Our customer is a firm that rents crop sprayers to smallholders by the day. It needs a folding four-rotor spraying frame, sold bare with its tank. The firm fits its own motors, propellers, pump, flight controller and battery, and moves them between frames.

A different person flies each machine every day. It travels in a van, is unpacked in gloves, filled from a can, landed on rough headlands and hosed down at night. Pesticide, fertiliser, sun and mud reach all of it. Broken parts must be replaceable in the depot with hand tools, and nothing loose may go missing in a field.

The maker is a mid-sized agricultural equipment firm. It has sheet-metal, machining, welding, moulding, casting and coating shops, and suppliers for tube, composites, rubber, electronics and standard parts.

| Need | Target or limit |
|---|---|
| Volume | 2,000 a year |
| Liquid | 10 litres (10 kg) |
| Battery | 224 × 163 × 90 mm, 4.5 kg, 44.4 V; 90 A steady, 195 A for seconds; keyed plug with 8 mm pins |
| Flight load | 24 kg take-off; 125 N from each motor |
| Motor sets | clamp on a round 35 mm seat; leads end in XT60 plugs |
| Propellers | 30 inch (762 mm), tips at least 150 mm apart |
| Flight controller | up to 32 × 55 × 25 mm |
| Pump | bracket on four M4 at 80 × 88 mm; 12 mm hose |
| Bare frame, tank empty | 6.5 kg at most |
| Packed, without the firm's equipment | within 700 × 700 × 550 mm |
| Packing | one person, no tools, 2,500 times |
| Filler opening | 70 mm or more |
| Clearance under tank and fittings | 70 mm or more |
| Standing full | on a 15° slope |
| Level landing | twice the loaded weight |
| Factory cost | about €300 |

# The design

**What the loads ask**

Four motors at 125 N give 500 N, about twice the weight of 24 kg. At that thrust the liquid and battery pull down with 302 N. The thrust acts far out on a long arm, and that arm has to fold every day, so the joint and the arm's root decide most of the structure.

I put the motors 700 mm from the centre. Neighbours are then 990 mm apart, and 762 mm propellers leave 228 mm between tips. The tube runs on to 725 mm to give the motor clamp its seat.

**Where a 1,450 mm cross goes in a van**

Detachable arms would pack smallest, but a renter can lose or mix them, and each motor lead would need unplugging. So the arms stay on. Each has an upright pivot 260 mm out and 465 mm of arm beyond it. Folded down from a height of 446 mm, that arm would hit the ground. Folded up, it would stand about 910 mm high. Sideways is left. Each pivot sits 23 mm beside its arm's axis, and the arm swings 125.5° into a clip on its neighbour, like a pinwheel. The packed arms span 634 mm each way. The price is a sequence: a straight neighbour blocks the last part of the swing, so all four arms are started inward before any is clipped.

**The stack from the ground up**

The battery could sit on the canopy, but then it would have to come off for every look at the electronics. I put it on the tank, below the canopy. The outlet elbow is 82 mm above the ground, the tank's floor at 141 mm and the battery recess at 281 mm. The pack's top is then at 371 mm and the canopy's chin at 388 mm. This stack puts the arms at 446 mm. The pack enters from behind through 92 mm of height, only 2 mm more than it needs, and dips into the recess.

A tank hung from the centre plates would need struts of its own beside that entry. The four legs pass the tank anyway, so I hang it from them, at about 75.5 N each.

**Arms and their roots**

The arms are bought 35 mm carbon tubes, with a 2 mm wall inboard and 1.5 mm outboard. The moment where the inner tube leaves its clamp is 125 N × 566 mm = 71 N m, and over a section modulus of 1,619 mm³ that is 44 MPa. Aluminium tube would be as stiff and cheaper. In arms and legs together it would add about 0.69 kg to a 5.8 kg frame and use up the whole mass limit.

Each root lies in a twin clamp between two plates. The moment at its middle, 125 N × 594 mm = 74 N m, becomes 1.67 kN of push and pull on plates 44.5 mm apart. Four M3 screws at 1.5 kN each would hold only about 0.9 kN by friction at 0.15. So two 5 mm dowels pass through both clamp halves and both plates: 1.67 kN over 39 mm² is 43 MPa in shear.

Carbon plates would save about a quarter of a kilogram, but the cost aim decides here: both are laser-cut 2.5 mm 6061-T6, anodised. The dowels press on them with 67 MPa. The clamp halves share one A380 die-casting, drilled differently.

**A joint that stays tight after 2,500 foldings**

A toggle latch is quicker, but 0.1 mm of play across a 35 mm joint is 1.3 mm at the motor, and wear adds to it. I use a screwed sleeve that draws a 7° cone over both halves. It can go 2 mm further than its nominal place, which takes up 0.49 mm on the diameter. About four turns free it from the M45 × 3 thread. It then slides to a snap ring and stays on the arm.

I don't count on the sleeve for strength. The pivot carries all of 125 N × 440 mm = 55 N m:

- Between bush centres 27.6 mm apart, that is 2.0 kN on each flanged bush.
- Between the ears it is 1.38 kN, or 74 MPa over 6 × 3.1 mm.
- The 6 mm shoulder screw bends with 1.38 kN × 6.2 mm, or 400 MPa. Class 12.9 yields at 1,080 MPa.

Both hinge halves are A380 die-castings, with cones, flats, sockets and knuckle ends machined. The knuckle's web is the tightest spot. I estimate 100 MPa there against a yield of 160 MPa, and it needs a fatigue test. The sleeve is glass-filled nylon. The clip is plain nylon, because its jaws must spring.

**Tank and canopy**

The tank is rotomoulded HDPE. Blow moulding is faster per piece, but its tools are dear for 2,000 tanks a year, and this one needs twelve threaded inserts moulded in. The threads on both necks are milled, which avoids split and unscrewing tooling. The filler is 80 mm clear and stands on a nose ahead of the canopy, so it can be filled with the battery in. The lower walls slope to a small flat floor round a central outlet with a 2 mm strainer. The floor keeps a film, so the tank must be rinsed between renters.

The canopy is two ASA mouldings, for the sun. Four thumb screws from below release the lid with the tank in place. Plain ones would drop out and could be lost in a field. So each has a 2.3 mm neck behind its M3 thread, and the lower shell's column has a brass insert that the thread must be turned through. A loosened screw sinks 6 mm, clear of the lid's insert, and hangs in the lower one. Its own weight is enough for the thread to catch there, so whoever goes on loosening it, for about 24 turns more, winds it right out.

**Standing and landing**

Two 445 mm skids stand 500 mm apart on 20 mm carbon legs splayed by 20°. In a level landing at twice the weight each leg takes 118 N. At the socket's mouth, 137 mm inboard of the foot, that is 16 N m: 35 MPa in the full tube, and about 45 MPa on the section that its screw hole leaves. The sockets and tank clamps are die-cast, and the tees are moulded in two like halves from one tool. Foam pads take the first knock.

**Current and leads**

The battery plugs into a keyed inlet in the canopy's rear wall, rated at 110 A steady and 200 A peak. Two 8 AWG leads feed a varnished board with four XT60 sockets. Each carries 22.5 A steadily and 49 A at full thrust, against 30 and 60 A. The motor leads run inside the tubes and across the open hinge, and are tied to the upper plate at the root. The pump's lead leaves through a bushing in the lower plate.

**Building and mending**

The lower plate gets its dowelled saddles, lower shell, leg sockets, board and controller deck. The finished arms drop in, the caps and upper plate close over the dowels, and the lid goes on. Its screws are turned up through the lower shell's inserts. One skid's legs are pushed through the tank's clamps on the bench and carry the tank up into the sockets. The other skid's legs then pass up through their clamps.

In the depot, one pivot screw frees an outer arm with its sleeve, once the motor lead is drawn. The board comes out through a 124 mm opening. The tubes are glued into their hinge halves, so each is changed together with its casting. A broken inner tube is slower, since the lid, the upper plate and its 16 screws must come off.

**Check against the brief**

- Liquid: estimated at 11 litres to the brim; to be tested by filling.
- Battery: size not shown, as 2 mm to spare in entry height and 3 mm between the thumb screws' heads leave out the tank's scatter. The current is within the plugs' ratings; the board's heating is to be tested.
- Flight load: to be tested. The sums above leave a margin, but the hinge castings need a fatigue test.
- Motor seats, plugs, pump holes and hose: met, with 35 mm tubes, XT60 sockets, M4 inserts at 80 × 88 mm and a 12 mm elbow.
- Controller: fits the 48 × 62 mm deck under 36 mm of height, once two screw heads there are countersunk.
- Propeller tips: met, 228 mm against 150.
- Mass: estimated at 5.8 kg, from frames of this size, without the strengthening for nose-first landings; to be weighed with it.
- Packed size: met, 634 × 634 × 492 mm within 700 × 700 × 550.
- Packing: no tools needed; 2,500 cycles by one gloved person to be tested.
- Filler: met, 80 mm against 70.
- Clearance: met, 82 mm at the elbow against 70, and still over 70 mm with the foam pressed flat.
- Slope: met. Even with all the mass at arm height, and 10 kg of liquid shifted by 100 mm, it tips at about 22°, not 15°.
- Level landing: the legs are met on paper, with 45 MPa against about 500 for woven carbon; sockets, flanges, lower plate and tees are to be worked out and drop-tested.
- Rough headlands: missed, for a nose-first landing.
- Nothing loose: missed. The thumb screws stay on the frame unless they are wound right out, but the filler cap, the strainer and, once pulled out of its buckle, the battery strap can go missing.
- Cost: not costed. The aluminium plates, shared clamp casting, single tee tool and rotomoulded tank serve it. Cost and the shops' capacity for 2,000 a year must be worked out before release.
- Chemicals, sun, mud and hosing: not shown; nylon, ASA, EPDM and aluminium must be checked against the sprayed liquids, the plastics against sun, the sleeves against mud, and the plugs against water.

Weak spots remain. A nose-first landing with a skid's whole 235 N on one end pad puts 467 N through the nearer leg, and the socket isn't sized for that. Rough headlands will bring such landings, so leg, socket, flange screws, lower plate and tee must still be sized for 467 N, which is 64 N m at the socket's mouth, and drop-tested on one end pad. Any added weight comes out of the 0.7 kg that my estimate leaves under the mass limit. The filler cap comes right off, so it can still be lost in a field. It must hang on a tether from the tank. The cap turns nearly three times and rises 17 mm on its thread, and the vent's stopper sweeps round on top of it. So a swivel that clears the stopper, and an eye on the tank, have to be worked out. A ring on each thumb screw's neck must keep its thread out of the lower insert, with the lid's inserts set deeper by the ring's thickness. The strainer must snap into its cover, and the strap must be sewn round one of its anchors. The motors' supply has no fuse on the frame, and the battery plug is the only isolator. The firm must confirm that its pack cuts off a short, or the frame needs a fuse. The tank clamps float on the tank to allow for its shrinkage, so friction alone fixes the tank's exact place. The tolerances must be summed, and the rear rim lowered if the battery could jam.

The model below has neither the strength for a nose-first landing nor the cap's tether yet, nor the smaller changes above. I won't release the frame until it has them all and has passed the tests named above.

design.py (build123d, millimetres) builds the pieces and their assembly, and ends with product, the parts list, where each made piece names the folder of its shop programs. Its other words: bodies: what moves as one, the first standing still; joins: how the copies of a body hold; joints: a tree, each at 0 in the pose drawn; after: joints that move first; holds_by: the pair that keeps a setting, or hand, or load; stops: copies that meet at the end of a range; followers: pushed along until they touch; cables: drawn only; order: each copy with the way it comes from, and how far; show: about six seconds of the product at work; comes_out: pulls right out; limbs: a latch, tab or flap that bends as part of its piece; carries: the load of its use; yearly: how many are made in a year; spec: the ratings, loads, sizes and flows of such a product; tools: tool points with their payload. Part 1 of 3:

FILE: design.py
"""Folding four-arm airframe for a 10-litre crop sprayer. The filler end is the front and points to -y."""
import functools
import math

from build123d import *


# ---------------------------------------------------------------- layout
ARM_Z = 446  # the arms' axes and the canopy's seam
ARM_ANGLES = (45, 135, 225, 315)
ARM_REACH, MOTOR_AT = 725, 700
HINGE_AT = 260  # pivot, along the arm from the centre
PIVOT_SIDE = 23  # pivot, beside the arm's axis
FOLD = 125.5
TUBE_D, TUBE_WALL = 35, 1.5  # standard seat of a 35 mm motor clamp
TUBE_ROOT, INNER_TUBE_WALL, TUBE_HOLE = 74, 2, 4.2
GLUE_GAP = 0.1
DRAFT, FINE_DRAFT = 1, 0.6
MACHINING, LEAD_IN = 0.4, 0.5
M3_CLEAR, M4_CLEAR = 3.4, 4.5

# ---------------------------------------------------------------- hinge: x along the arm from the pivot
# The halves are die-cast, with draft on the ears, lug and knuckle
SOCKET_D, SOCKET_START, SOCKET_FLOOR = 41.2, -57, -16
SOCKET_SCREWS, SOCKET_PAD_D, SOCKET_PAD_Z = (-47, -23), 9, 21.6
SOCKET_RIBS, RIB_W, RIB_H = (-56, -41.5, -29), 1.4, 0.5
COLLAR_D, COLLAR_START, JOINT_FACE = 46, -2, 16
LEAD_BORE, TONGUE_BORE, LEAD_MOUTH = 31, 35, 1.5  # way for the motor's lead, flared where the lead bends out
LOCK_D, LOCK_PITCH, LOCK_RELIEF_D, LOCK_RELIEF_R = 45, 3, 41, 1.5  # ISO thread M45 x 3
TONGUE_END, LOCK_START, LOCK_END, LOCK_CHAMFER = 32, 36, 47, 1.8
CONE_D, CONE_ANGLE, CONE_START = 49.1, 7, 17.4  # seat of the sleeve, turned on both halves and bored in the sleeve; the diameter is at its mouth
TAKE_UP = 2  # the sleeve can go so much further onto its cone, which takes up 0.49 on the diameter for scatter, moisture and wear
FLAT_DRAFT, JOINT_PLAY, JOINT_GAP, RELIEF_START = 1.5, 0.04, 0.4, 31.5  # the halves meet on milled flats; their cast end faces stay apart
# The pivot, a 12.9 shoulder screw in steel-backed bushes, bears all the bending of full thrust. The sleeve locks the fold and takes out its play.
EAR_OUT, EAR_TOP, EAR_GAP, EAR_R, EAR_SEAT = 36, 23.6, 36.8, 6, 22.5
EAR_POCKET_BACK, EAR_POCKET_FLOOR, EAR_POCKET_R = -12.5, 11, 3.2
PIVOT_D, PIVOT_SEAT_D, PIVOT_HEAD = 6, 11, (10, 4.5, 3)  # ISO 7379 shoulder screw
PIVOT_THREAD, PIVOT_NECK, WASHER = (5, 0.8, 9.5), (3.86, 2.4), (5.3, 10, 1)
PIVOT_RELIEF, PIVOT_RELIEF_D = 2, 5.4  # grinding relief under the screw's head, which bears nothing: the upper ear is thicker by its length
LUG_AT, LUG_W, LUG_H, LUG_PAD_OUT, LUG_PAD_H, LUG_SEAT_D = (8, -33), 8, 26, 24, 32, 14
KNUCKLE_D, KNUCKLE_H, WEB = 21, 34.6, (13.5, 20.5)  # the knuckle's ends are milled: they seat the bushes' flanges and set the end play
WEB_EDGE_R, WEB_ROOT_R, WEB_COVE_R = 1.5, 2, 4  # the knuckle's web carries the arm's bending, and blends into the cone all round
EAR_SWEEP = 18.9  # the blend stays so far from the pivot where the ears pass
OUTER_D, OUTER_FLOOR, OUTER_END, OUTER_SCREW, OUTER_TUBE_HOLE = 40, 34.5, 69.5, 59, 3.2
STOP_AT, STOP_GROOVE_D, STOP_RING, STOP_PLAY = 66.5, 39, (1.5, 2.3, 4), 0.1  # snap ring SW 40 (thick, wide, gap), which keeps the sleeve on the outer half
BUSH_D, BUSH_L, BUSH_FLANGE_D, BUSH_FLANGE_T = 8, 8, 12, 1

SLEEVE_START, SLEEVE_END, SLEEVE_D, SLEEVE_PANEL_D, SLEEVE_LIP = 18, 70, 53.5, 55.5, (57, 3)
SLEEVE_PANELS, PANEL_ANGLE, PANEL_FLUTES, FLUTE_DEPTH, SLEEVE_DRAFT = 6, 40, 9, 0.7, 0.6
SLEEVE_SHOULDER, SLEEVE_BORE, SLEEVE_MINOR, SLEEVE_CORE, SLEEVE_BOSS_D, RING_PILOT = (31, 33), 41.4, 42, 48, 4.6, 1.8
RING_T, RING_BORE, RING_SCREW_R, RING_SCREW_ANGLES, RING_SINK = 4, 35.6, 24.6, (0, 120, 240), (4.5, 2)
RING_RECESS_D, RING_LAND = 41.8, 2.3  # clears the outer half's end over the take-up

CLIP_T, CLIP_ROOT_H, CLIP_WAIST = 12, 34, (25, 11.8)
JAW_WALL, JAW_MOUTH, JAW_TIP_ANGLE, JAW_FLARE, JAW_BLEND_ANGLE = 3.2, 30.6, 52, 2.4, 120
JAW_ROOT_ANGLE, JAW_SPRING = 122, 7  # a jaw opens 2.2 over a length of 21, a strain of 2.4%
FORK_DEPTH, FORK_PLAY = 8, 0.04
CLIP_RIB, CLIP_WEB, CLIP_CELLS, CLIP_CELL_PITCH, CLIP_RIM = 1.8, 2.4, 4, 8.8, 2.4

# ---------------------------------------------------------------- canopy: heights from the seam
SHELL_WALL, SHELL_DRAFT = 2.2, 1.5
SHOULDER_IN, SHOULDER_END, FLANK, FLANK_END, CORNER_FACE = 49, 126, 124, 122, 148
SHOULDER_CORNERS = (13, 16, 9)
CROWN_TOP, CROWN_R, CROWN_EDGE = 49, 460, 7
BAND_HALF, BAND_END, BAND_TOP, BAND_R, BAND_EDGE, BAND_BLEND = 66, 121, 42, 430, 4, 3
BELLY_LOW, BELLY_AT, BELLY_R, BELLY_EDGE = 40.5, 62, 200, 6
KEEL_HALF, KEEL_LOW, KEEL_EDGE, VALLEY_LOW = 50, 58, 3.5, 39
KEEL_BACK = 56  # the chin ends so far ahead of the centre, which leaves 92 over the tank's rear rim for the battery to go in
FLANK_PAD = (10, 1, 21)  # width, height, and length down from the seam
ARM_HOLE_D = 39
LIP_H, LIP_PLAY = 2, 0.2
SHELL_SCREWS = ((89, 24), (-89, 24), (89, -24), (-89, -24))
THUMB_COLLAR, THUMB_HEAD, THUMB_THREAD, THUMB_NECK = (6, 34), (12, 4), 6, (2.3, 13.5)  # thumb screws under the belly: the lid comes off by hand with the tank in place
COLUMN_D, COLUMN_BORE, COLUMN_FLOOR, BOSS_D, PILOT_D = 9.6, 6.4, 7.5, 6.4, 2.3  # the floor holds an insert, through which a thumb screw's thread can't drop
INSERT_BOSS_D, SHELL_INSERT, INSERT_SINK = 8, (3, 6), 6.5  # thread and length; the lid's lie so deep that a loosened screw hangs clear of them
SHELL_POSTS = ((36, 96), (-36, 96), (36, -96), (-36, -96))
LEG_NOTCH = (80, 46, 20)  # from x, width, top below the seam
INLET_MOUTH, INLET_BODY, INLET_FOOT, INLET_PITCH = 121.5, (34, 17, 24), (52, 16, 3.5), 44  # keyed plug of the QS8 kind on the lower plate, facing aft
INLET_PINS, INLET_PIN_D, INLET_KEY, INLET_SHEATH, INLET_PLAY = 16, 8, 5, (11, 6), 0.3
PUMP_LEAD_Y, DRAIN_D = -70, 8  # way out for the pump's lead, which also drains the belly
ROOT_RING_D, ROOT_RING_T, ROOT_RING_BORE, ROOT_LIP_D, ROOT_LIP_T = 49, 5, 34.2, 42.5, 1.6  # squeezed by a sixth in its hole

# ---------------------------------------------------------------- centre body
SADDLE_AT, SADDLE_H, SADDLE_T, SADDLE_WEB, SADDLE_SCREW, SADDLE_GAP = (82, 130), 21, 7.6, 3, 21.5, 0.8
PIP_D, PIP_H, PIP_HOLE = 4.8, 2, 5
DOWEL_D, DOWEL_L, DOWEL_SIDE, DOWEL_BOSS_D, DOWEL_HOLE = 5, 50, 22.5, 9, 5.1
DOWEL_SEAT = 4.99  # stock undersize reamer: only the saddle's grip holds a dowel in its through holes
PLATE_T, DECK_T = 2.5, 2
PLATE_HALF, PLATE_CORNER, PLATE_R, COLUMN_HOLE = (115, 114), 136, 6, 12
ACCESS_D, DRIVER_HOLE, TIE_AT, TIE_HOLE = 124, 6.5, 72, 4
CLINCH_HOLE, CLINCH_SHANK, CLINCH_BODY = 4.2, 0.9, (6.3, 1.5)
GROMMET_HOLE, GROMMET_BORE, GROMMET_FLANGE, GROMMET_L, GROMMET_BARB = 11.1, 7.9, (13.5, 1.6), 8.7, 0.5  # snap bushing for a 7/16 inch hole
BOARD_HALF, BOARD_CORNER, BOARD_T, BOARD_LIFT, BOARD_HOLE = 44, 47, 1.6, 8, 3.2
BOARD_POSTS = ((36, 0), (-36, 0), (0, 15), (0, -25))
DAMPER_D, DAMPER_H, DAMPER_STUD = 8, 12, 5
DECK_HALF, DECK_EAR_D, DECK_SLOT = (24, 31), 12, (16, 3.5)
XT60_BODY, XT60_PITCH, XT60_PIN_D, XT60_AT = (15.6, 8), 7.2, 2.5, 36  # XT60 sockets
XT60_BACK, XT60_FRONT, XT60_NOSE = 2, 7.6, (13.6, 6.2, 7.6)
BATTERY_PADS, BATTERY_PAD_HOLE = ((11, 34), (-11, 34)), 4.5
MAIN_LEAD_D, MAIN_LEAD_BEND = 6.5, 20  # 8 AWG silicone wire
VOLTS, STEADY_AMPS = 44.4, 90

# ---------------------------------------------------------------- landing gear
SKID_X, SKID_L, SKID_D, SKID_WALL = 250, 445, 18, 3
PAD_D, PAD_L, PAD_WALL = 36, 88, 9.5
LEG_Y, LEG_SPLAY, LEG_D, LEG_WALL, LEG_PLAY = 60, 20, 20, 2, 0.1
LEG_SOCKET_D, LEG_SOCKET_L, LEG_SOCKET_FLOOR, LEG_SOCKET_VENT = 25, 30, 7, 14
FLANGE_T, FLANGE_INNER_SCREW, FLANGE_EDGE = 4, -16, 4.6
SOCKET_PINCH_Z, SOCKET_SLIT_END, SLIT_SAW_D = -23, -12, 50
LEG_SCREW_SEAT, LEG_HOLE = 14.5, 3.2  # a limit screw opposite the slit pins the leg
PINCH_AT, PINCH_D, PINCH_W, PINCH_GRIP, SLIT = 15.5, 9, 12, 9, 1.5
NUT_POCKET = 5.7  # across flats, in both faces of a lug: it takes the nut or the head
TEE_D, TEE_H, TEE_BARREL, TEE_FLOOR, TEE_GAP, TEE_SCREW, TEE_WEB = 24.6, 33, (24, 30), 11, 0.8, (14.7, 23), 2.4
TEE_PIN_Z, TEE_PIN_OUT = 21, 14  # a screw through both halves pins the leg
TEE_PEG = (3, 2)  # pegs that pin the skid
TANK_CLAMP_D, TANK_CLAMP_L, TANK_CLAMP_SCREWS, TAB_W, TAB_T = 25, 17, (4.75, 12.25), 16, 4.5
TAB_HOLE, TAB_WASHER, CLAMP_MOUTH = 7, (4.3, 12, 1.6), 0.8  # the tab floats 1.5 each way, for the tank's shrinkage

# ---------------------------------------------------------------- tank
TANK_WALL, TANK_EDGE = 3.3, 7  # it holds 11 litres
TANK_TOP, TANK_KNEE, TANK_RIM = 313, 226, 194
TANK_TOP_HALF, TANK_HALF = (125, 135), (158, 163)
TANK_FLOOR, TANK_FLOOR_HALF = 141, (58, 62)
TANK_BEVEL = ((137, 143, 280), (123, 163, 194), (158, 122, 220))
NOSE_R, NOSE_TOP, NOSE_RISE, NOSE_SLOPE, NOSE_EDGE, NOSE_FLARE = 50, 306, 6, 37, 6, ((50, 200), (98, 130))
NOSE_BLEND = 8
BROW_HALF, BROW_TOP, BROW_Y, BROW_EDGE = (96, 68), 319, (-143, -131, -108), 5
FILLER_Y, NECK_TOP = -231, 340
NECK_D, NECK_BORE = 89, 80
THREAD_PITCH, THREAD_DEPTH, THREAD_GROOVE, THREAD_CUTTER_D, THREAD_PASSES = 6, 1.6, 3.2, 16, 3
THREAD_PLAY, THREAD_MOUTH, THREAD_END_ANGLE, THREAD_RUN_OUT = 0.3, 1.5, 90, 0.3
RECESS_HALF, RECESS_FLOOR, RECESS_R, RECESS_EDGE, RECESS_LIP, TANK_DRAFT = (104, 117), 281, 22, 6, 3, 6
GROOVES, GROOVE_W, GROOVE_DEPTH, GROOVE_L = (-72, -18, 18, 72), 24, 5, 190
GATE_HALF, GATE_FLOOR = 48, 298  # dip in the rear rim for the battery's lead
POCKET_BACK, POCKET_FLOOR, POCKET_W, POCKET_R, POCKET_DRAFT = 130, 226, 40, 10, 7
POCKET_ROOF = 204  # a shallower pocket lies under each hanger's ledge
TANK_SCREW_X = 144
OUTLET_D, OUTLET_L, OUTLET_BORE = 48, 20, 34
PUMP_INSERTS = ((40, 44), (-40, 44), (40, -44), (-40, -44))
INSERT_FLATS, INSERT_L, INSERT_THREAD = 8, 10, 8.5  # blind hexagon inserts
CAP_D, CAP_H, CAP_WALL, CAP_RIBS, CAP_RIB, CAP_DISH = 95, 21, 2.6, 18, (7, 2.2, 16), (82, 0.8)
CAP_BEAD = (1.4, 1.5)
GASKET_T, GASKET_SQUEEZE, FILLER_GASKET, OUTLET_GASKET = 2, 0.3, (86.6, 77), (45.6, 40)  # 40 Shore A
VENT_AT, VENT_TURN, VENT_HOLE, VENT_BORE, VENT_FLANGE, VENT_REACH, VENT_PEG_H = (25, -12), 171, 11, 8, (17, 1.6), 40, 9
VENT_GRIP, VENT_BEAD_D = 0.5, 13
COVER_D, COVER_H, COVER_WALL, PORT_D, PORT_PITCH, PORT_L = 55, 19, 2.5, 13.16, 1.337, 9  # G1/4 port
ELBOW = (21, 17.5, 30, 8.4)  # body, axis, reach and bore of the push-in elbow
STRAINER_T, STRAINER_H, STRAINER_RIM, STRAINER_HOLE, STRAINER_PITCH = 1.5, 8, 38, 2, 3.4
ANCHOR_X, ANCHOR_SPAN, ANCHOR_FOOT_D, ANCHOR_H, ANCHOR_BAR = 115, 48, 9, 6.5, (6, 4.5)
STRAP_W, STRAP_T, STRAP_RISE, BUCKLE_X, BUCKLE = 38, 1.2, 6, 101, (13, 44, 7)

# ---------------------------------------------------------------- sizes that follow
UP = (Align.CENTER, Align.CENTER, Align.MIN)
DOWN = (Align.CENTER, Align.CENTER, Align.MAX)
FAR = 500


def sin(angle):
    return math.sin(math.radians(angle))


def cos(angle):
    return math.cos(math.radians(angle))


def tan(angle):
    return math.tan(math.radians(angle))


def turned(x, y, angle):
    return x * cos(angle) - y * sin(angle), x * sin(angle) + y * cos(angle)


def leg_x(z):
    return SKID_X - (z - SKID_Z) * tan(LEG_SPLAY)


SKID_Z = PAD_D / 2
PLATE_TOP = ARM_Z - SADDLE_H
PLATE_Z = PLATE_TOP - PLATE_T
LEG_BORE = LEG_D + LEG_PLAY
INLET_SCREWS = [(side * INLET_PITCH / 2, INLET_MOUTH - INLET_BODY[2] + INLET_FOOT[1] / 2) for side in (1, -1)]
KNUCKLE_Z = -PIVOT_RELIEF / 2  # middle of the knuckle and of its pocket
KNUCKLE_UP, KNUCKLE_DOWN = KNUCKLE_H / 2 + KNUCKLE_Z, KNUCKLE_H / 2 - KNUCKLE_Z
SLEEVE_TRAVEL = STOP_AT - SLEEVE_START - SLEEVE_SHOULDER[1]
SLEEVE_CONE_END = TONGUE_END + TAKE_UP + 0.3
BOARD_Z = PLATE_TOP + BOARD_LIFT
DECK_Z = BOARD_Z + BOARD_T + DAMPER_H
INNER_TUBE_L = HINGE_AT + SOCKET_FLOOR - TUBE_ROOT
OUTER_TUBE_L = ARM_REACH - HINGE_AT - OUTER_FLOOR
LEG_L = (PLATE_Z - SKID_Z) / cos(LEG_SPLAY) - TEE_FLOOR - LEG_SOCKET_FLOOR
LEG_HOLE_AT = -SOCKET_PINCH_Z - LEG_SOCKET_FLOOR
CLIP_TURN = FOLD - 180  # square to the folded arm
CLIP_REACH = (HINGE_AT + LUG_AT[1]) * sin(FOLD) + (HINGE_AT + LUG_AT[0] - PIVOT_SIDE) * cos(FOLD) + PIVOT_SIDE
SHARED_SCREW = turned(SADDLE_AT[1], -SADDLE_SCREW, ARM_ANGLES[0])  # holds a leg flange and a saddle
FLANGE_SCREWS = [(x, side * (SHARED_SCREW[1] - LEG_Y)) for x in (SHARED_SCREW[0] - leg_x(PLATE_Z), FLANGE_INNER_SCREW) for side in (1, -1)]
TANK_CLAMP_Z = POCKET_FLOOR + TAB_T + 1 + TANK_CLAMP_D / 2 * sin(LEG_SPLAY) - TANK_CLAMP_L * cos(LEG_SPLAY)
TAB_REACH = leg_x(TANK_CLAMP_Z) - TANK_SCREW_X
TANK_SCREWS = [(sx * TANK_SCREW_X, sy * LEG_Y) for sx in (1, -1) for sy in (1, -1)]
ANCHOR_SCREWS = [(sx * ANCHOR_X, sy * ANCHOR_SPAN / 2) for sx in (1, -1) for sy in (1, -1)]
CAP_Z = NECK_TOP + GASKET_T - GASKET_SQUEEZE + CAP_WALL - CAP_H
OUTLET_Z = TANK_FLOOR - OUTLET_L
# Each closure: its thread's diameter, and how far the cap reaches down over the neck.
FILLER = (NECK_D, NECK_TOP - CAP_Z)
OUTLET = (OUTLET_D, COVER_H - COVER_WALL - GASKET_T + GASKET_SQUEEZE)
THREAD_FORM = (THREAD_PITCH, THREAD_PASSES, THREAD_RUN_OUT)
COVER_Z = OUTLET_Z - GASKET_T + GASKET_SQUEEZE - COVER_WALL
FLIP = Rot(180, 0, 0)
KNUCKLE_ENDS = ((Pos(0, PIVOT_SIDE, 0), KNUCKLE_UP), (Pos(0, PIVOT_SIDE, 0) * FLIP, KNUCKLE_DOWN))  # from the die's parting, with z toward each end
FILLER_SEAL, OUTLET_SEAL = Pos(0, FILLER_Y, NECK_TOP), Pos(0, 0, OUTLET_Z) * FLIP  # the necks' end faces, with z out of the tank


# ================================================================ shared sketches
def outline(points, plane=Plane.XY, inset=0):
    """A closed polygon on a plane, drawn in by inset."""
    anticlockwise = sum(a[0] * b[1] - a[1] * b[0] for a, b in zip(points, [*points[1:], points[0]])) > 0
    with BuildSketch(plane) as sketch:
        Polygon(*(points if anticlockwise else points[::-1]), align=None)
        if inset:
            offset(amount=-inset, kind=Kind.INTERSECTION, mode=Mode.REPLACE)
    return sketch.sketch


def mirrored(half):
    return [*half, *[(-a, b) for a, b in half[::-1]]]


def tube(d, wall, length):
    with BuildPart() as part:
        with BuildSketch(Plane.YZ):
            Circle(d / 2)
            Circle(d / 2 - wall, mode=Mode.SUBTRACT)
        extrude(amount=length)
    return part.part


# ================================================================ canopy
def shoulder_plan(inset):
    diagonal = CORNER_FACE * math.sqrt(2)
    front = [(FLANK_END, FLANK_END - diagonal), (diagonal - SHOULDER_END, -SHOULDER_END), (SHOULDER_IN, -SHOULDER_END)]
    with BuildSketch() as plan:
        with BuildLine():
            Polyline(*[(x, -y) for x, y in front], *front[::-1])
            ThreePointArc(front[0], (FLANK, 0), (FLANK_END, diagonal - FLANK_END))
        make_face()
        for (x, _), radius in zip(front[::-1], SHOULDER_CORNERS):
            fillet([v for v in plan.vertices() if abs(v.X - x) < 1e-3], radius)
        if inset:
            offset(amount=-inset, mode=Mode.REPLACE)
    return plan.sketch


@functools.cache
def canopy_body(upper, inset):
    """Either half of the canopy as a solid that stands on the seam: two shoulders and the band between them. An inset gives the room inside."""
    tall = KEEL_LOW + 4
    with BuildPart() as shoulder:
        extrude(shoulder_plan(inset), tall, taper=SHELL_DRAFT)
        if upper:
            with Locations(Pos(0, 0, CROWN_TOP - CROWN_R) * Rot(90, 0, 0)):
                Sphere(CROWN_R - inset, mode=Mode.INTERSECT)
        else:
            with Locations(Pos(BELLY_AT, 0, BELLY_LOW - BELLY_R) * Rot(90, 0, 0)):
                Cylinder(BELLY_R - inset, FAR, mode=Mode.INTERSECT)
        fillet(shoulder.faces().sort_by(Axis.Z)[-1].edges(), (CROWN_EDGE if upper else BELLY_EDGE) - inset)
    bands = []
    for half, high, edge in [(BAND_HALF, tall, BAND_EDGE)] if upper else [(BAND_HALF, VALLEY_LOW, BAND_EDGE), (KEEL_HALF, KEEL_LOW, KEEL_EDGE)]:
        with BuildPart() as band:
            back = KEEL_BACK if half == KEEL_HALF else -BAND_END
            with BuildSketch():
                Rectangle(2 * (half - inset), BAND_END - back - 2 * inset)
            extrude(amount=high - inset, taper=SHELL_DRAFT)
            if upper:
                with Locations(Pos(0, 0, BAND_TOP - BAND_R) * Rot(0, 90, 0) * Rot(0, 0, 90)):
                    Cylinder(BAND_R - inset, FAR, mode=Mode.INTERSECT)
            rim = band.faces().sort_by(Axis.Z)[-1].edges()
            fillet(rim if half == KEEL_HALF else rim.filter_by(Axis.X), edge - inset)
        bands.append(Pos(0, (BAND_END + back) / 2) * band.part)
    with BuildPart() as body:
        add(bands[0])
        add([shoulder.part, shoulder.part.rotate(Axis.Z, 180)])
        fillet([e for e in body.edges(Select.NEW) if e.center().Z > 1], BAND_BLEND + inset)
        if not upper:
            add(bands[1])
    return body.part


def seam_plan(upper, inset):
    return canopy_body(upper, inset).faces().sort_by(Axis.Z)[0]


def arm_holes():
    with BuildPart() as holes:
        for angle in ARM_ANGLES:
            with Locations(Rot(0, 0, angle) * Pos(CORNER_FACE, 0, 0) * Rot(0, 90, 0)):
                Cylinder(ARM_HOLE_D / 2, 4 * SHELL_WALL + 4)
    return holes.part


def shell_boss(at, start, tall, d):
    """A drafted boss on the seam's side of a shell."""
    with BuildPart() as boss:
        with Locations((*at, start)):
            Cone(d / 2, d / 2 + tall * tan(FINE_DRAFT), tall, align=UP)
    return boss.part


def make_upper_shell():
    seat, depth = (SHELL_INSERT[0] + 1) / 2, INSERT_SINK + SHELL_INSERT[1] + 1
    with BuildPart() as cores:  # seats of the heat-set inserts, cored on to the skin
        with Locations(*SHELL_SCREWS):
            Cylinder(seat + 0.2, INSERT_SINK, align=UP)
            Cylinder(seat, depth, align=UP)
            with Locations((0, 0, depth)):
                Cone(seat, seat - CROWN_TOP * tan(FINE_DRAFT), CROWN_TOP, align=UP)
        add(canopy_body(True, SHELL_WALL + 0.2), mode=Mode.INTERSECT)
    with BuildPart() as bosses:
        add([shell_boss(at, 0, CROWN_TOP, INSERT_BOSS_D) for at in SHELL_SCREWS])
        add(canopy_body(True, SHELL_WALL / 2), mode=Mode.INTERSECT)
    with BuildPart() as shell:
        add(canopy_body(True, 0))
        add(canopy_body(True, SHELL_WALL), mode=Mode.SUBTRACT)
        extrude(seam_plan(True, SHELL_WALL / 2), LIP_H + 2 * LIP_PLAY, dir=(0, 0, 1), mode=Mode.SUBTRACT)  # rebate for the lower shell's lip
        add(bosses.part)
        add([cores.part, arm_holes()], mode=Mode.SUBTRACT)
    return shell.part


def lower_shell_openings():
    """What is open from below: the legs' notches, the drain and the screws' wells. Depths count from the seam."""
    x, width, top = LEG_NOTCH
    with BuildPart() as openings:
        with BuildSketch(Plane.XY.offset(top)):
            with GridLocations(2 * x + 60, 2 * LEG_Y, 2, 2):
                RectangleRounded(60, width, 5)
        extrude(amount=KEEL_LOW, taper=-DRAFT)
        with Locations((0, -PUMP_LEAD_Y, KEEL_LOW - 2 * SHELL_WALL)):
            Cylinder(DRAIN_D / 2, 4 * SHELL_WALL, align=UP)
        with Locations(*[(*at, COLUMN_FLOOR) for at in SHELL_SCREWS]):
            Cone(COLUMN_BORE / 2, COLUMN_BORE / 2 + KEEL_LOW * tan(FINE_DRAFT), KEEL_LOW, align=UP)
    return openings.part


def inlet_notch():
    """The battery inlet looks out of the rear wall, just under the seam."""
    half, depth = INLET_BODY[0] / 2 + INLET_PLAY, SADDLE_H - INLET_FOOT[2] + INLET_PLAY
    with BuildPart() as notch:
        extrude(outline(mirrored([(half + (depth + LIP_H) * tan(DRAFT), -LIP_H), (half, depth)]), Plane.XZ.offset(BAND_END)), 2 * SHELL_WALL, both=True)
    return notch.part


def make_lower_shell():
    """Drawn open side down, like the upper shell; it is turned over about x."""
    post_top = ARM_Z - PLATE_Z
    with BuildPart() as bosses:
        add([shell_boss(at, 0, KEEL_LOW, COLUMN_D) for at in SHELL_SCREWS])
        add([shell_boss(at, post_top, KEEL_LOW, BOSS_D) for at in SHELL_POSTS])
        add(canopy_body(False, SHELL_WALL / 2), mode=Mode.INTERSECT)
    with BuildPart() as lip:
        extrude(seam_plan(True, SHELL_WALL / 2 + LIP_PLAY), LIP_H, dir=(0, 0, -1))
        extrude(seam_plan(False, SHELL_WALL), LIP_H, dir=(0, 0, -1), mode=Mode.SUBTRACT)
    pad_w, pad_h, pad_to = FLANK_PAD
    with BuildPart() as shell:
        add(canopy_body(False, 0))
        for side in (1, -1):
            with BuildSketch():
                with Locations((side * (FLANK - pad_h), 0)):
                    RectangleRounded(3.4 * pad_h, pad_w, pad_h)
            extrude(amount=pad_to, taper=SHELL_DRAFT)
        add(canopy_body(False, SHELL_WALL), mode=Mode.SUBTRACT)
        add([lip.part, bosses.part])
        with Locations(*[(*at, post_top) for at in SHELL_POSTS]):
            Cylinder(PILOT_D / 2, 8, align=UP, mode=Mode.SUBTRACT)
        with Locations(*SHELL_SCREWS):
            Cylinder(M3_CLEAR / 2, 2 * COLUMN_FLOOR, mode=Mode.SUBTRACT)
            Cylinder((SHELL_INSERT[0] + 1) / 2, 2 * SHELL_INSERT[1], mode=Mode.SUBTRACT)
        add([arm_holes(), inlet_notch(), lower_shell_openings()], mode=Mode.SUBTRACT)
    return shell.part


def make_root_ring():
    """Rubber grommet round the arm; z = 0 is the canopy's outer face."""
    bore, groove = ROOT_RING_BORE / 2, SHELL_WALL + 0.5
    with BuildPart() as ring:
        with BuildSketch(Plane.XZ) as section:
            Polygon((bore, -groove - ROOT_LIP_T), (ROOT_LIP_D / 2, -groove - ROOT_LIP_T), (ROOT_LIP_D / 2, -groove), (ARM_HOLE_D / 2, -groove), (ARM_HOLE_D / 2, 0),
                    (ROOT_RING_D / 2, 0), (ROOT_RING_D / 2, ROOT_RING_T), (bore, ROOT_RING_T), align=None)
            fillet(section.vertices().group_by(Axis.Y)[-1].sort_by(Axis.X)[-1], ROOT_RING_T - 1)
            fillet(section.vertices().group_by(Axis.Y)[-1].sort_by(Axis.X)[0], 1.5)
        revolve(axis=Axis.Z)
    return ring.part


# ================================================================ centre body
def saddle_screws():
    return [turned(at, side * SADDLE_SCREW, angle) for angle in ARM_ANGLES for at in SADDLE_AT for side in (1, -1)]


def dowels():
    return [turned(sum(SADDLE_AT) / 2, side * DOWEL_SIDE, angle) for angle in ARM_ANGLES for side in (1, -1)]


def flange_screws():
    """The leg flanges' screws that take a nut."""
    every = [(sx * (leg_x(PLATE_Z) + x), sy * LEG_Y + y) for sx in (1, -1) for sy in (1, -1) for x, y in FLANGE_SCREWS]
    return [at for at in every if all(math.dist(at, other) > 1 for other in saddle_screws())]


def plate_plan():
    (x, y), diagonal = PLATE_HALF, PLATE_CORNER * math.sqrt(2)
    with BuildSketch() as plan:
        Polygon(*mirrored([(diagonal - y, -y), (x, x - diagonal), (x, diagonal - x), (diagonal - y, y)]), align=None)
        fillet(plan.vertices(), PLATE_R)
        with Locations(*SHELL_SCREWS):  # room for the canopy's screw columns
            Circle(COLUMN_HOLE / 2, mode=Mode.SUBTRACT)
        with Locations(*dowels()):
            Circle(DOWEL_HOLE / 2, mode=Mode.SUBTRACT)
    return plan.sketch


def make_lower_plate():
    with BuildPart() as plate:
        extrude(plate_plan(), PLATE_T)
        with BuildSketch():
            with Locations(*saddle_screws(), *flange_screws(), *BOARD_POSTS, *SHELL_POSTS):
                Circle(M3_CLEAR / 2)
            with Locations(*INLET_SCREWS):
                Circle(CLINCH_HOLE / 2)
            with Locations((0, PUMP_LEAD_Y)):
                Circle(GROMMET_HOLE / 2)
        extrude(amount=PLATE_T, mode=Mode.SUBTRACT)
    return plate.part


def make_upper_plate():
    with BuildPart() as plate:
        extrude(plate_plan(), PLATE_T)
        with BuildSketch():
            with Locations(*saddle_screws()):
                Circle(M3_CLEAR / 2)
            Circle(ACCESS_D / 2)
            with Locations(*INLET_SCREWS):
                Circle(DRIVER_HOLE / 2)
            with PolarLocations(TIE_AT, len(ARM_ANGLES), ARM_ANGLES[0]):  # a cable tie here takes the pull of each motor's lead off its plug
                Circle(TIE_HOLE / 2)
        extrude(amount=PLATE_T, mode=Mode.SUBTRACT)
    return plate.part


def make_deck():
    """Damped deck for the flight controller, with slots for its strap."""
    with BuildPart() as deck:
        with BuildSketch() as plan:
            RectangleRounded(2 * DECK_HALF[0], 2 * DECK_HALF[1], PLATE_R)
            SlotCenterToCenter(2 * BOARD_POSTS[0][0], DECK_EAR_D)
            fillet([v for v in plan.vertices() if abs(min(abs(v.X), abs(v.Y)) - DECK_EAR_D / 2) < 1e-3 and max(abs(v.X), abs(v.Y)) < BOARD_POSTS[0][0] - 1], 2)
            with Locations(*BOARD_POSTS):
                Circle(M3_CLEAR / 2, mode=Mode.SUBTRACT)
            with GridLocations(2 * DECK_HALF[0] - 12, 1, 2, 1):
                SlotOverall(*DECK_SLOT, rotation=90, mode=Mode.SUBTRACT)
        extrude(amount=DECK_T)
    return deck.part


def saddle(hole=0, dowel_hole=0):
    """Half of a root clamp, on its plate at z = 0; without holes it is the casting. The arm's 74 N m reach the plates as 1.7 kN of push and pull.
    Two dowels through both halves and both plates carry that without friction: 43 MPa of shear, and 68 MPa on each plate.
    The pip only keeps the tube from twisting and pulling out; it lies in the inner cradle, at x = 0, where the tube isn't bent."""
    span, width = SADDLE_AT[1] - SADDLE_AT[0], 2 * SADDLE_SCREW + SADDLE_T
    with BuildPart() as part:
        with BuildSketch(Plane((span / 2, 0, 0))):
            RectangleRounded(span + SADDLE_T, width, SADDLE_T / 2)
        extrude(amount=SADDLE_H - SADDLE_GAP / 2, taper=DRAFT)
        with BuildSketch(Plane((span / 2, 0, 0))):
            RectangleRounded(span - SADDLE_T, width - 2 * SADDLE_WEB, SADDLE_WEB)
        extrude(amount=SADDLE_H, taper=-DRAFT, mode=Mode.SUBTRACT)
        with Locations(*saddle_dowels()):
            Cone(DOWEL_BOSS_D / 2 + SADDLE_H * tan(DRAFT), DOWEL_BOSS_D / 2, SADDLE_H - SADDLE_GAP / 2, align=UP)
            if dowel_hole:
                Cylinder(dowel_hole / 2, SADDLE_H, align=UP, mode=Mode.SUBTRACT)
            else:
                Cone(DOWEL_D / 2 - 0.8, DOWEL_D / 2 - 0.3, SADDLE_H, align=UP, mode=Mode.SUBTRACT)
        with Locations(Pos(span / 2, 0, SADDLE_H) * Rot(0, 90, 0)):
            Cylinder(TUBE_D / 2, 2 * span, mode=Mode.SUBTRACT)
        Cylinder(PIP_D / 2, SADDLE_H - TUBE_D / 2 + PIP_H, align=UP)
        chamfer(part.edges().filter_by(GeomType.CIRCLE).filter_by(lambda e: abs(e.radius - PIP_D / 2) < 1e-3), LEAD_IN)
        if hole:
            with Locations(*saddle_holes()):
                Cylinder(hole / 2, SADDLE_H, align=UP, mode=Mode.SUBTRACT)
    return part.part


def saddle_holes():
    return [(at - SADDLE_AT[0], side * SADDLE_SCREW) for at in SADDLE_AT for side in (1, -1)]


def saddle_dowels():
    return [((SADDLE_AT[1] - SADDLE_AT[0]) / 2, side * DOWEL_SIDE) for side in (1, -1)]


def make_root_saddle():
    return saddle(3, DOWEL_SEAT)  # tapped M3 right through


def make_root_cap():
    return saddle(M3_CLEAR, DOWEL_HOLE)


def socket_pins():
    """Plus and minus of each motor socket on the board."""
    return [turned(XT60_AT, side * XT60_PITCH / 2, angle) for angle in ARM_ANGLES for side in (1, -1)]


def board_corners():
    short = BOARD_CORNER * math.sqrt(2) - BOARD_HALF
    return mirrored([(short, -BOARD_HALF), (BOARD_HALF, -short), (BOARD_HALF, short), (short, BOARD_HALF)])


def make_power_board():
    with BuildPart() as board:
        with BuildSketch():
            Polygon(*board_corners(), align=None)
            for places, d in ((BOARD_POSTS, BOARD_HOLE), (socket_pins(), XT60_PIN_D + 0.2), (BATTERY_PADS, BATTERY_PAD_HOLE)):
                with Locations(*places):
                    Circle(d / 2, mode=Mode.SUBTRACT)
        extrude(amount=BOARD_T)
    return board.part


# ================================================================ arms
def make_inner_tube():
    with BuildPart() as part:
        add(tube(TUBE_D, INNER_TUBE_WALL, INNER_TUBE_L))
        with Locations((SADDLE_AT[0] - TUBE_ROOT, 0)):
            Cylinder(PIP_HOLE / 2, 2 * TUBE_D, mode=Mode.SUBTRACT)
        with Locations(*[(HINGE_AT + x - TUBE_ROOT, 0) for x in SOCKET_SCREWS]):
            Cylinder(TUBE_HOLE / 2, 2 * TUBE_D, mode=Mode.SUBTRACT)
    return part.part


def make_outer_tube():
    with BuildPart() as part:
        add(tube(TUBE_D, TUBE_WALL, OUTER_TUBE_L))
        with Locations((OUTER_SCREW - OUTER_FLOOR, 0)):
            Cylinder(OUTER_TUBE_HOLE / 2, 2 * TUBE_D, mode=Mode.SUBTRACT)
    return part.part


def lock_parting(side, cast):
    """Plan of what is cut away from the tongue (side 1) or from the outer half (side -1). As cast, the flats have stock and draft."""
    root, tip = (JOINT_FACE, TONGUE_END + 1) if side > 0 else (TONGUE_END + JOINT_GAP, JOINT_FACE - 1)
    edge = [(x, side * (MACHINING / 2 + abs(x - tip) * tan(FLAT_DRAFT) if cast else -JOINT_PLAY / 2)) for x in (root, tip)]
    return outline([*edge, (tip, side * LOCK_D), (root, side * LOCK_D)])


def cone_radius(x):
    return CONE_D / 2 - (x - SLEEVE_START) * tan(CONE_ANGLE)


def cone_profile(end, cast):
    """The sleeve's seat on a hinge half, with stock for turning as cast."""
    stock = [(CONE_START + 0.3, cone_radius(CONE_START + 0.3) + MACHINING)] if cast else []
    return [(CONE_START, cone_radius(CONE_START)), *stock, (end, cone_radius(end) + MACHINING * cast)]


def inner_half_bore(cast):
    """Tube socket, and the way for the leads."""
    seat, floor = (TUBE_D + GLUE_GAP) / 2, SOCKET_FLOOR - MACHINING * cast
    socket = [(SOCKET_START, seat - 0.3), (floor, seat - 0.9)] if cast else [(SOCKET_START, seat + LEAD_IN), (SOCKET_START + LEAD_IN, seat), (floor, seat)]
    return [(SOCKET_START, 0), *socket, (floor, LEAD_BORE / 2), (SOCKET_FLOOR + 2, LEAD_BORE / 2), (COLLAR_START, TONGUE_BORE / 2 - 0.7),
            (TONGUE_END - 2 * LEAD_MOUTH, TONGUE_BORE / 2), (TONGUE_END, TONGUE_BORE / 2 + LEAD_MOUTH), (TONGUE_END, 0)]


def make_inner_half(cast=False):
    """Fixed half of the hinge: tube socket, two ears, the clip's lug, and a coned tongue that the sleeve wedges home."""
    stock = MACHINING * cast
    lug_x, lug_y = LUG_AT
    with BuildPart() as ears:
        with BuildSketch(Plane.XZ):
            with Locations((EAR_R / 2, 0)):
                RectangleRounded(2 * JOINT_FACE + EAR_R, 2 * EAR_TOP, 1.5)
        extrude(amount=-EAR_OUT, taper=DRAFT)
        with BuildSketch() as plan:
            Polygon((-JOINT_FACE - 1, -1), (JOINT_FACE, -1), (JOINT_FACE, EAR_OUT), (-JOINT_FACE - 1, EAR_OUT), align=None)
            fillet(plan.vertices().group_by(Axis.Y)[-1], EAR_R + 1)
        extrude(amount=EAR_TOP, both=True, mode=Mode.INTERSECT)
    with BuildPart() as lug:
        with BuildSketch(Plane.XZ):
            with Locations((lug_x, 0)):
                Rectangle(LUG_W - 2 * lug_y * tan(DRAFT), LUG_H + 2)
        extrude(amount=LUG_W / 2 - lug_y, taper=DRAFT)
        with BuildSketch():
            with Locations(LUG_AT):
                Circle(LUG_W / 2)
            with Locations((lug_x, lug_y / 2)):
                Rectangle(2 * LUG_W, -lug_y)
        extrude(amount=LUG_H, both=True, mode=Mode.INTERSECT)
    with BuildPart() as pads:
        with BuildSketch(Plane.XZ):
            with Locations((lug_x, 0)):
                RectangleRounded(2 * lug_x - 1, LUG_PAD_H, 2)
        extrude(amount=LUG_PAD_OUT + 1, taper=DRAFT)
        with Locations(Rot(0, 90, 0)):
            Cylinder(LUG_PAD_OUT, FAR, mode=Mode.INTERSECT)
        with Locations(*[(x, 0) for x in SOCKET_SCREWS]):
            Cylinder(SOCKET_PAD_D / 2, 2 * (SOCKET_PAD_Z + stock))
        if cast:  # the screws' pads are crowned for draft, and spot-faced later
            ridge, eave = SOCKET_PAD_Z + stock, SOCKET_PAD_Z + stock - LOCK_D * tan(DRAFT)
            extrude(outline([(0, ridge), (LOCK_D, eave), (LOCK_D, -eave), (0, -ridge), (-LOCK_D, -eave), (-LOCK_D, eave)], Plane.YZ), FAR, both=True, mode=Mode.INTERSECT)
    with BuildPart() as half:
        revolve(outline([(SOCKET_START, 0), (SOCKET_START, SOCKET_D / 2), (COLLAR_START - 2, SOCKET_D / 2), (COLLAR_START, COLLAR_D / 2),
                         (JOINT_FACE, COLLAR_D / 2), *cone_profile(TONGUE_END, cast), (TONGUE_END, 0)]), Axis.X)
        for x in SOCKET_RIBS:
            foot, crest = SOCKET_D / 2 - 0.1, SOCKET_D / 2 + RIB_H
            revolve(outline([(x - RIB_W / 2, foot), (x - RIB_W / 3, crest), (x + RIB_W / 3, crest), (x + RIB_W / 2, foot)]), Axis.X)
        with BuildSketch(Plane.YZ.offset(SOCKET_START)):
            with PolarLocations(SOCKET_D / 2 + RIB_H + 0.2 - math.sqrt(2), 4, 45, rotate=False):
                Rectangle(2, 2)
        extrude(amount=COLLAR_START - SOCKET_START)
        add([pads.part, ears.part, lug.part])
        extrude(lock_parting(1, cast), LOCK_D, both=True, mode=Mode.SUBTRACT)
        # pocket for the knuckle
        with BuildSketch(Plane.XZ.offset(-EAR_POCKET_FLOOR)):
            with Locations((EAR_POCKET_BACK + JOINT_FACE * 2, KNUCKLE_Z)):
                RectangleRounded(4 * JOINT_FACE - 3.6 * stock, EAR_GAP - 3.6 * stock, EAR_POCKET_R)
        extrude(amount=-EAR_OUT, taper=-DRAFT * cast, mode=Mode.SUBTRACT)
        revolve(outline(inner_half_bore(cast)), Axis.X, mode=Mode.SUBTRACT)
        if not cast:
            with Locations(*[(x, 0) for x in SOCKET_SCREWS]):
                Cylinder(4 / 2, 3 * EAR_TOP, mode=Mode.SUBTRACT)  # M4
            for at, d, seat_d, seat_z in (((0, PIVOT_SIDE), PIVOT_D, PIVOT_SEAT_D, EAR_SEAT), (LUG_AT, M4_CLEAR, LUG_SEAT_D, LUG_H / 2)):
                with Locations(at):
                    Cylinder(d / 2, 3 * EAR_TOP, mode=Mode.SUBTRACT)
                with Locations(Pos(*at, seat_z), Pos(*at, -seat_z) * Rot(180, 0, 0)):
                    Cylinder(seat_d / 2, EAR_TOP, align=UP, mode=Mode.SUBTRACT)
    return half.part


def outer_half_bore(cast):
    seat, floor, face = (TUBE_D + GLUE_GAP) / 2, OUTER_FLOOR + MACHINING * cast, JOINT_FACE + JOINT_GAP
    socket = [(floor, seat - 0.8), (OUTER_END, seat - 0.3)] if cast else [(floor, seat), (OUTER_END - LEAD_IN, seat), (OUTER_END, seat + LEAD_IN)]
    return [(face - WEB_ROOT_R, 0), (face - WEB_ROOT_R, LEAD_BORE / 2 + 0.3), (face, LEAD_BORE / 2 + 0.4), (floor, LEAD_BORE / 2 + 0.8), *socket, (OUTER_END, 0)]


def outer_half_mouth():
    """The flare of the outer half's bore, left out beside the knuckle's web."""
    face, bore = JOINT_FACE + JOINT_GAP, LEAD_BORE / 2 + 0.4
    with BuildPart() as mouth:
        revolve(outline([(face, 0), (face, bore + LEAD_MOUTH), (face + 2 * LEAD_MOUTH, bore), (face + 2 * LEAD_MOUTH, 0)]), Axis.X)
        split(bisect_by=Plane.XZ.offset(-EAR_POCKET_FLOOR), keep=Keep.TOP)
    return mouth.part


def knuckle_web():
    """The web from the knuckle to the cone. Its root is filleted, and a cove in its outer corners clears the sleeve's take-up."""
    face, cove = JOINT_FACE + JOINT_GAP, cone_radius(CONE_START) + math.sqrt(WEB_COVE_R ** 2 - (CONE_START - JOINT_FACE) ** 2)
    inside, outside = [[(y + side * abs(z) * tan(DRAFT), z) for z in (KNUCKLE_UP, 0, -KNUCKLE_DOWN)] for y, side in zip(WEB, (1, -1))]
    with BuildSketch(Plane.YZ) as section:
        Polygon(*inside, *outside[::-1], align=None)
        fillet([v for v in section.vertices() if abs(v.Y) > 1], WEB_EDGE_R)
    with BuildPart() as web:
        extrude(section.sketch, face)
        with Locations((face, EAR_POCKET_FLOOR)):
            Box(CONE_START - face, LOCK_D, LOCK_D, align=(Align.MIN, Align.MIN, Align.CENTER))
        fillet(web.faces().filter_by(Axis.X).sort_by(Axis.X)[1].inner_wires()[0].edges(), WEB_ROOT_R)
        revolve(outline(outer_half_bore(False)), Axis.X, mode=Mode.SUBTRACT)  # the fillet stays out of the lead's way
        extrude(section.sketch, face)
        with BuildSketch():
            with Locations((JOINT_FACE, cove - WEB_COVE_R + LOCK_D)):
                SlotOverall(2 * LOCK_D, 2 * WEB_COVE_R, rotation=90)
        revolve(axis=Axis.X, mode=Mode.SUBTRACT)
        with BuildSketch(Plane.XZ.offset(-PIVOT_SIDE)) as ear:  # room for the ears' corners as the arm folds
            with Locations((0, KNUCKLE_UP), (0, -KNUCKLE_DOWN - EAR_TOP)):
                Rectangle(EAR_SWEEP, EAR_TOP, align=Align.MIN)
            fillet(ear.vertices().group_by(Axis.X)[-1], WEB_ROOT_R)
        revolve(axis=Axis((0, PIVOT_SIDE, 0), (0, 0, 1)), mode=Mode.SUBTRACT)
    return web.part

def make_outer_half(cast=False):
    """Folding half of the hinge: knuckle, the other half of the cone, the sleeve's thread and the tube socket."""
    face, lock, relief, neck = JOINT_FACE + JOINT_GAP, LOCK_D / 2, LOCK_RELIEF_D / 2, OUTER_D / 2
    cone = [(face, COLLAR_D / 2), *cone_profile(RELIEF_START, cast)]
    groove_end = STOP_AT + STOP_RING[0] + STOP_PLAY
    if cast:
        rest = [(TONGUE_END + 2, lock + MACHINING), (LOCK_END - LOCK_CHAMFER, lock + MACHINING), (LOCK_END + 3 * MACHINING, neck + MACHINING), (OUTER_END, neck + MACHINING)]
    else:
        rest = [(RELIEF_START, relief), (LOCK_START, relief), (LOCK_START, lock), (LOCK_END - LOCK_CHAMFER, lock), (LOCK_END, lock - LOCK_CHAMFER), (LOCK_END, neck),
                (STOP_AT, neck), (STOP_AT, STOP_GROOVE_D / 2), (groove_end, STOP_GROOVE_D / 2), (groove_end, neck), (OUTER_END - LEAD_IN, neck), (OUTER_END, neck - LEAD_IN)]
    with BuildPart() as ramp:  # leads the web's inner face into the bore
        extrude(outline([(face, WEB[0] + 0.2), (face + 4 * LEAD_MOUTH, LEAD_BORE / 2 + 1), (face, LEAD_BORE / 2 + 1)]), KNUCKLE_H / 2, both=True)
        with Locations(Rot(0, 90, 0)):
            Cylinder(LEAD_BORE / 2 + 1.5, FAR, mode=Mode.INTERSECT)
    with BuildPart() as half:
        with BuildSketch() as profile:
            add(outline([(face, 0), *cone, *rest, (OUTER_END, 0)]))
            if not cast:
                fillet(profile.vertices().sort_by_distance((RELIEF_START, relief, 0))[0], LOCK_RELIEF_R)
        revolve(axis=Axis.X)
        extrude(lock_parting(-1, cast), LOCK_D, both=True, mode=Mode.SUBTRACT)
        revolve(outline(outer_half_bore(cast)), Axis.X, mode=Mode.SUBTRACT)
        add(outer_half_mouth(), mode=Mode.SUBTRACT)
        add(ramp.part)
        add(knuckle_web())
        for end, high in KNUCKLE_ENDS:
            with Locations(end):
                tall = high + MACHINING * cast
                Cone(KNUCKLE_D / 2, KNUCKLE_D / 2 - tall * tan(DRAFT), tall, align=UP)
                if cast:
                    Cone(BUSH_D / 2 - 0.55, BUSH_D / 2 - 0.2, tall, align=UP, mode=Mode.SUBTRACT)
                else:
                    Cylinder(BUSH_D / 2, high, align=UP, mode=Mode.SUBTRACT)
                    with Locations((0, 0, high)):
                        Cone(BUSH_D / 2, BUSH_D / 2 + BUSH_FLANGE_T, BUSH_FLANGE_T, align=DOWN, mode=Mode.SUBTRACT)
        if not cast:
            with Locations((OUTER_SCREW, 0)):
                Cylinder(3 / 2, LOCK_D, mode=Mode.SUBTRACT)  # M3
    return half.part


def fluted_plan(shrink):
    """Six fluted panels between plain lands."""
    land, panel = SLEEVE_D / 2 - shrink, SLEEVE_PANEL_D / 2 - shrink
    step, pitch = PANEL_ANGLE / (2 * PANEL_FLUTES), 360 / SLEEVE_PANELS
    with BuildSketch() as plan:
        with BuildLine():
            for k in range(SLEEVE_PANELS):
                start = k * pitch - PANEL_ANGLE / 2
                teeth = [turned(panel - FLUTE_DEPTH * (i % 2), 0, start + i * step) for i in range(2 * PANEL_FLUTES + 1)]
                Polyline(turned(land, 0, start - step), *teeth, turned(land, 0, start + PANEL_ANGLE + step))
                ThreePointArc(turned(land, 0, start + PANEL_ANGLE + step), turned(land, 0, (k + 0.5) * pitch), turned(land, 0, start + pitch - step))
        make_face()
    return plan.sketch


def make_sleeve(cast=False):
    """Lock sleeve; z runs outward along the arm from its mouth: cone, thread, and a shoulder that meets the stop ring when the joint is clear."""
    length, cone, (shoulder, top) = SLEEVE_END - SLEEVE_START, SLEEVE_CONE_END - SLEEVE_START, SLEEVE_SHOULDER
    stock = MACHINING * cast
    if cast:  # drafted, with stock for the thread
        nut = [(SLEEVE_MINOR / 2 - 0.05, cone + 1.3), (SLEEVE_BORE / 2, shoulder)]
    else:
        nut = [(LOCK_D / 2, cone + 0.05), (LOCK_D / 2, shoulder), (SLEEVE_BORE / 2, shoulder)]
    bore = [(CONE_D / 2 + LEAD_IN - stock, 0), (cone_radius(SLEEVE_START + LEAD_IN) - stock, LEAD_IN), (cone_radius(SLEEVE_CONE_END) - stock, cone), *nut,
            (SLEEVE_BORE / 2, top), (SLEEVE_CORE / 2 - 0.3, top), (SLEEVE_CORE / 2, length)]
    with BuildPart() as sleeve:
        loft([fluted_plan(0), Pos(0, 0, length) * fluted_plan(length * tan(SLEEVE_DRAFT))], ruled=True)
        Cylinder(SLEEVE_LIP[0] / 2, SLEEVE_LIP[1], align=UP)
        revolve(outline([(0, 0), *bore, (0, length)], Plane.XZ), Axis.Z, mode=Mode.SUBTRACT)
        screws = [turned(RING_SCREW_R, 0, angle) for angle in RING_SCREW_ANGLES]
        with Locations(*[(*at, top) for at in screws]):
            Cone(SLEEVE_BOSS_D / 2, SLEEVE_BOSS_D / 2 - 0.2, length - top, align=UP)
        with Locations(*[(*at, length) for at in screws]):
            Cone(RING_PILOT / 2 - 0.06, RING_PILOT / 2, 6, align=DOWN, mode=Mode.SUBTRACT)
    return sleeve.part


def make_sleeve_ring():
    """Closes the sleeve's cored end and guides it on the tube."""
    outer = SLEEVE_PANEL_D / 2 - (SLEEVE_END - SLEEVE_START) * tan(SLEEVE_DRAFT) + 0.3
    with BuildPart() as ring:
        revolve(outline([(RING_RECESS_D / 2, 0), (outer, 0), (outer, RING_T - 1.2), (outer - 1, RING_T), (RING_BORE / 2, RING_T),
                         (RING_BORE / 2, RING_T - RING_LAND), (RING_RECESS_D / 2, RING_T - RING_LAND)], Plane.XZ), Axis.Z)
        with Locations(*[(*turned(RING_SCREW_R, 0, angle), RING_T) for angle in RING_SCREW_ANGLES]):
            CounterBoreHole(2.4 / 2, RING_SINK[0] / 2, RING_SINK[1])
    return ring.part


def clip_plan():
    """Side view of the clip: a waisted stalk that runs into the two jaws."""
    inner, outer, root = TUBE_D / 2, TUBE_D / 2 + JAW_WALL, CLIP_ROOT_H / 2

    def on_jaw(radius, angle):
        return CLIP_REACH + radius * cos(angle), radius * sin(angle)

    mouth = math.degrees(math.asin(JAW_MOUTH / TUBE_D))
    blend = on_jaw(outer, JAW_BLEND_ANGLE)
    tip = [on_jaw(inner, mouth), on_jaw(inner + JAW_FLARE, JAW_TIP_ANGLE), on_jaw(outer, JAW_TIP_ANGLE)]
    with BuildSketch() as plan:
        with BuildLine():
            ThreePointArc((tip[0][0], -tip[0][1]), on_jaw(inner, 180), tip[0])
            for side in (1, -1):
                lip, crown, waist, back = [[(x, side * y) for x, y in run] for run in (
                    tip, [tip[-1], on_jaw(outer, 90), blend], [blend, CLIP_WAIST, (CLIP_T / 2, root)], [(CLIP_T / 2, root), (-CLIP_T, root)])]
                Polyline(*lip)
                ThreePointArc(*crown)
                ThreePointArc(*waist)
                Line(*back)
            Line((-CLIP_T, root), (-CLIP_T, -root))
        make_face()
    return plan.sketch


def make_clip(cast=False):
    """Stowing clip; its screw runs along y at the origin."""
    with BuildSketch() as cells:
        add(clip_plan())
        for waist in clip_plan().edges().filter_by(GeomType.CIRCLE).sort_by(Axis.X)[:2]:
            with Locations(waist.arc_center):
                Circle(waist.radius + CLIP_RIM, mode=Mode.SUBTRACT)
        with Locations((CLIP_REACH, 0)):
            Circle(TUBE_D / 2 + JAW_WALL, mode=Mode.SUBTRACT)
        with BuildSketch(mode=Mode.INTERSECT):
            for k in range(CLIP_CELLS):  # the last pair runs on to the jaws
                with Locations(*[(FORK_DEPTH + CLIP_RIM + k * CLIP_CELL_PITCH, side * (CLIP_ROOT_H + CLIP_RIB) / 2) for side in (1, -1)]):
                    Rectangle(CLIP_CELL_PITCH + (CLIP_RIB if k == CLIP_CELLS - 1 else -CLIP_RIB), CLIP_ROOT_H, align=(Align.MIN, Align.CENTER))
    with BuildPart() as clip:
        extrude(clip_plan(), CLIP_T / 2, taper=FINE_DRAFT)
        for cell in cells.faces():
            add(Pos(0, 0, CLIP_T / 2) * Rot(180, 0, 0) * extrude(cell, (CLIP_T - CLIP_WEB) / 2, taper=DRAFT, mode=Mode.PRIVATE), mode=Mode.SUBTRACT)
        with BuildSketch():
            Rectangle(2 * FORK_DEPTH, LUG_H + FORK_PLAY)
        extrude(amount=CLIP_T, taper=-FINE_DRAFT, mode=Mode.SUBTRACT)
        mirror(about=Plane.XY)
        with BuildSketch(Plane.XZ):
            with Locations((-CLIP_T, 0)):
                Rectangle(2 * CLIP_T, 2 * CLIP_T)
            Circle(CLIP_T / 2, mode=Mode.SUBTRACT)
            if not cast:
                Circle(M4_CLEAR / 2)
        extrude(amount=CLIP_ROOT_H, both=True, mode=Mode.SUBTRACT)
    return clip.part


# ================================================================ landing gear
LEG_FRAME = Rot(0, -LEG_SPLAY, 0)  # z up the leg, x outward


def nut_pocket():
    """Hexagon pocket in the face of a lug whose screw runs along z, with its middle at the origin."""
    with BuildPart() as pocket:
        with BuildSketch(Plane.XY.offset(PINCH_GRIP / 2)):
            RegularPolygon(NUT_POCKET / 2, 6, major_radius=False)
        extrude(amount=PINCH_W / 2, taper=-2 * DRAFT)
    return pocket.part


def pinch_lug(heights):
    """Drafted lugs on the outer side of a split socket whose axis is z, for screws along y."""
    low, high = min(heights) - PINCH_D / 2, max(heights) + PINCH_D / 2
    with BuildPart() as lug:
        with BuildSketch(Plane.XZ) as side:
            with Locations(((PINCH_AT + PINCH_D / 2) / 2, (low + high) / 2)):
                Rectangle(PINCH_AT + PINCH_D / 2, high - low)
            fillet(side.vertices().group_by(Axis.X)[-1], PINCH_D / 2 - 0.3)
        extrude(amount=PINCH_W / 2, both=True, taper=2 * DRAFT)
        with Locations(*[Pos(PINCH_AT, 0, z) * Rot(turn, 0, 0) for z in heights for turn in (90, -90)]):
            add(nut_pocket(), mode=Mode.SUBTRACT)
    return lug.part


def pinch_cuts(heights, low, high):
    """The slit of a split socket, and its screws' holes."""
    with BuildPart() as cuts:
        with Locations((LEG_D, 0, low)):
            Box(2 * LEG_D, SLIT, high - low, align=UP)
        with Locations(*[Pos(PINCH_AT, 0, z) * Rot(90, 0, 0) for z in heights]):
            Cylinder(M3_CLEAR / 2, 3 * PINCH_W)
    return cuts.part


def drafted_slab(thickness):
    """A slab under z = 0 whose underside thins toward both sides of y = 0."""
    reach, crown = 2 * LEG_D, (SHARED_SCREW[1] - LEG_Y) * tan(FINE_DRAFT)
    return outline([(-reach, 0), (-reach, reach * tan(FINE_DRAFT) - crown - thickness), (0, -crown - thickness), (reach, reach * tan(FINE_DRAFT) - crown - thickness), (reach, 0)], Plane.YZ)


def leg_socket_bore(cast):
    seat, floor = LEG_BORE / 2, -LEG_SOCKET_FLOOR - MACHINING * cast
    wall = [(seat - 0.3, -LEG_SOCKET_L), (seat - 0.8, floor)] if cast else [(seat + LEAD_IN, -LEG_SOCKET_L), (seat, LEAD_IN - LEG_SOCKET_L), (seat, floor)]
    return [(0, -LEG_SOCKET_L), *wall, (LEG_SOCKET_VENT / 2, floor), (LEG_SOCKET_VENT / 2 - 0.4, LEG_SOCKET_FLOOR), (0, LEG_SOCKET_FLOOR)]
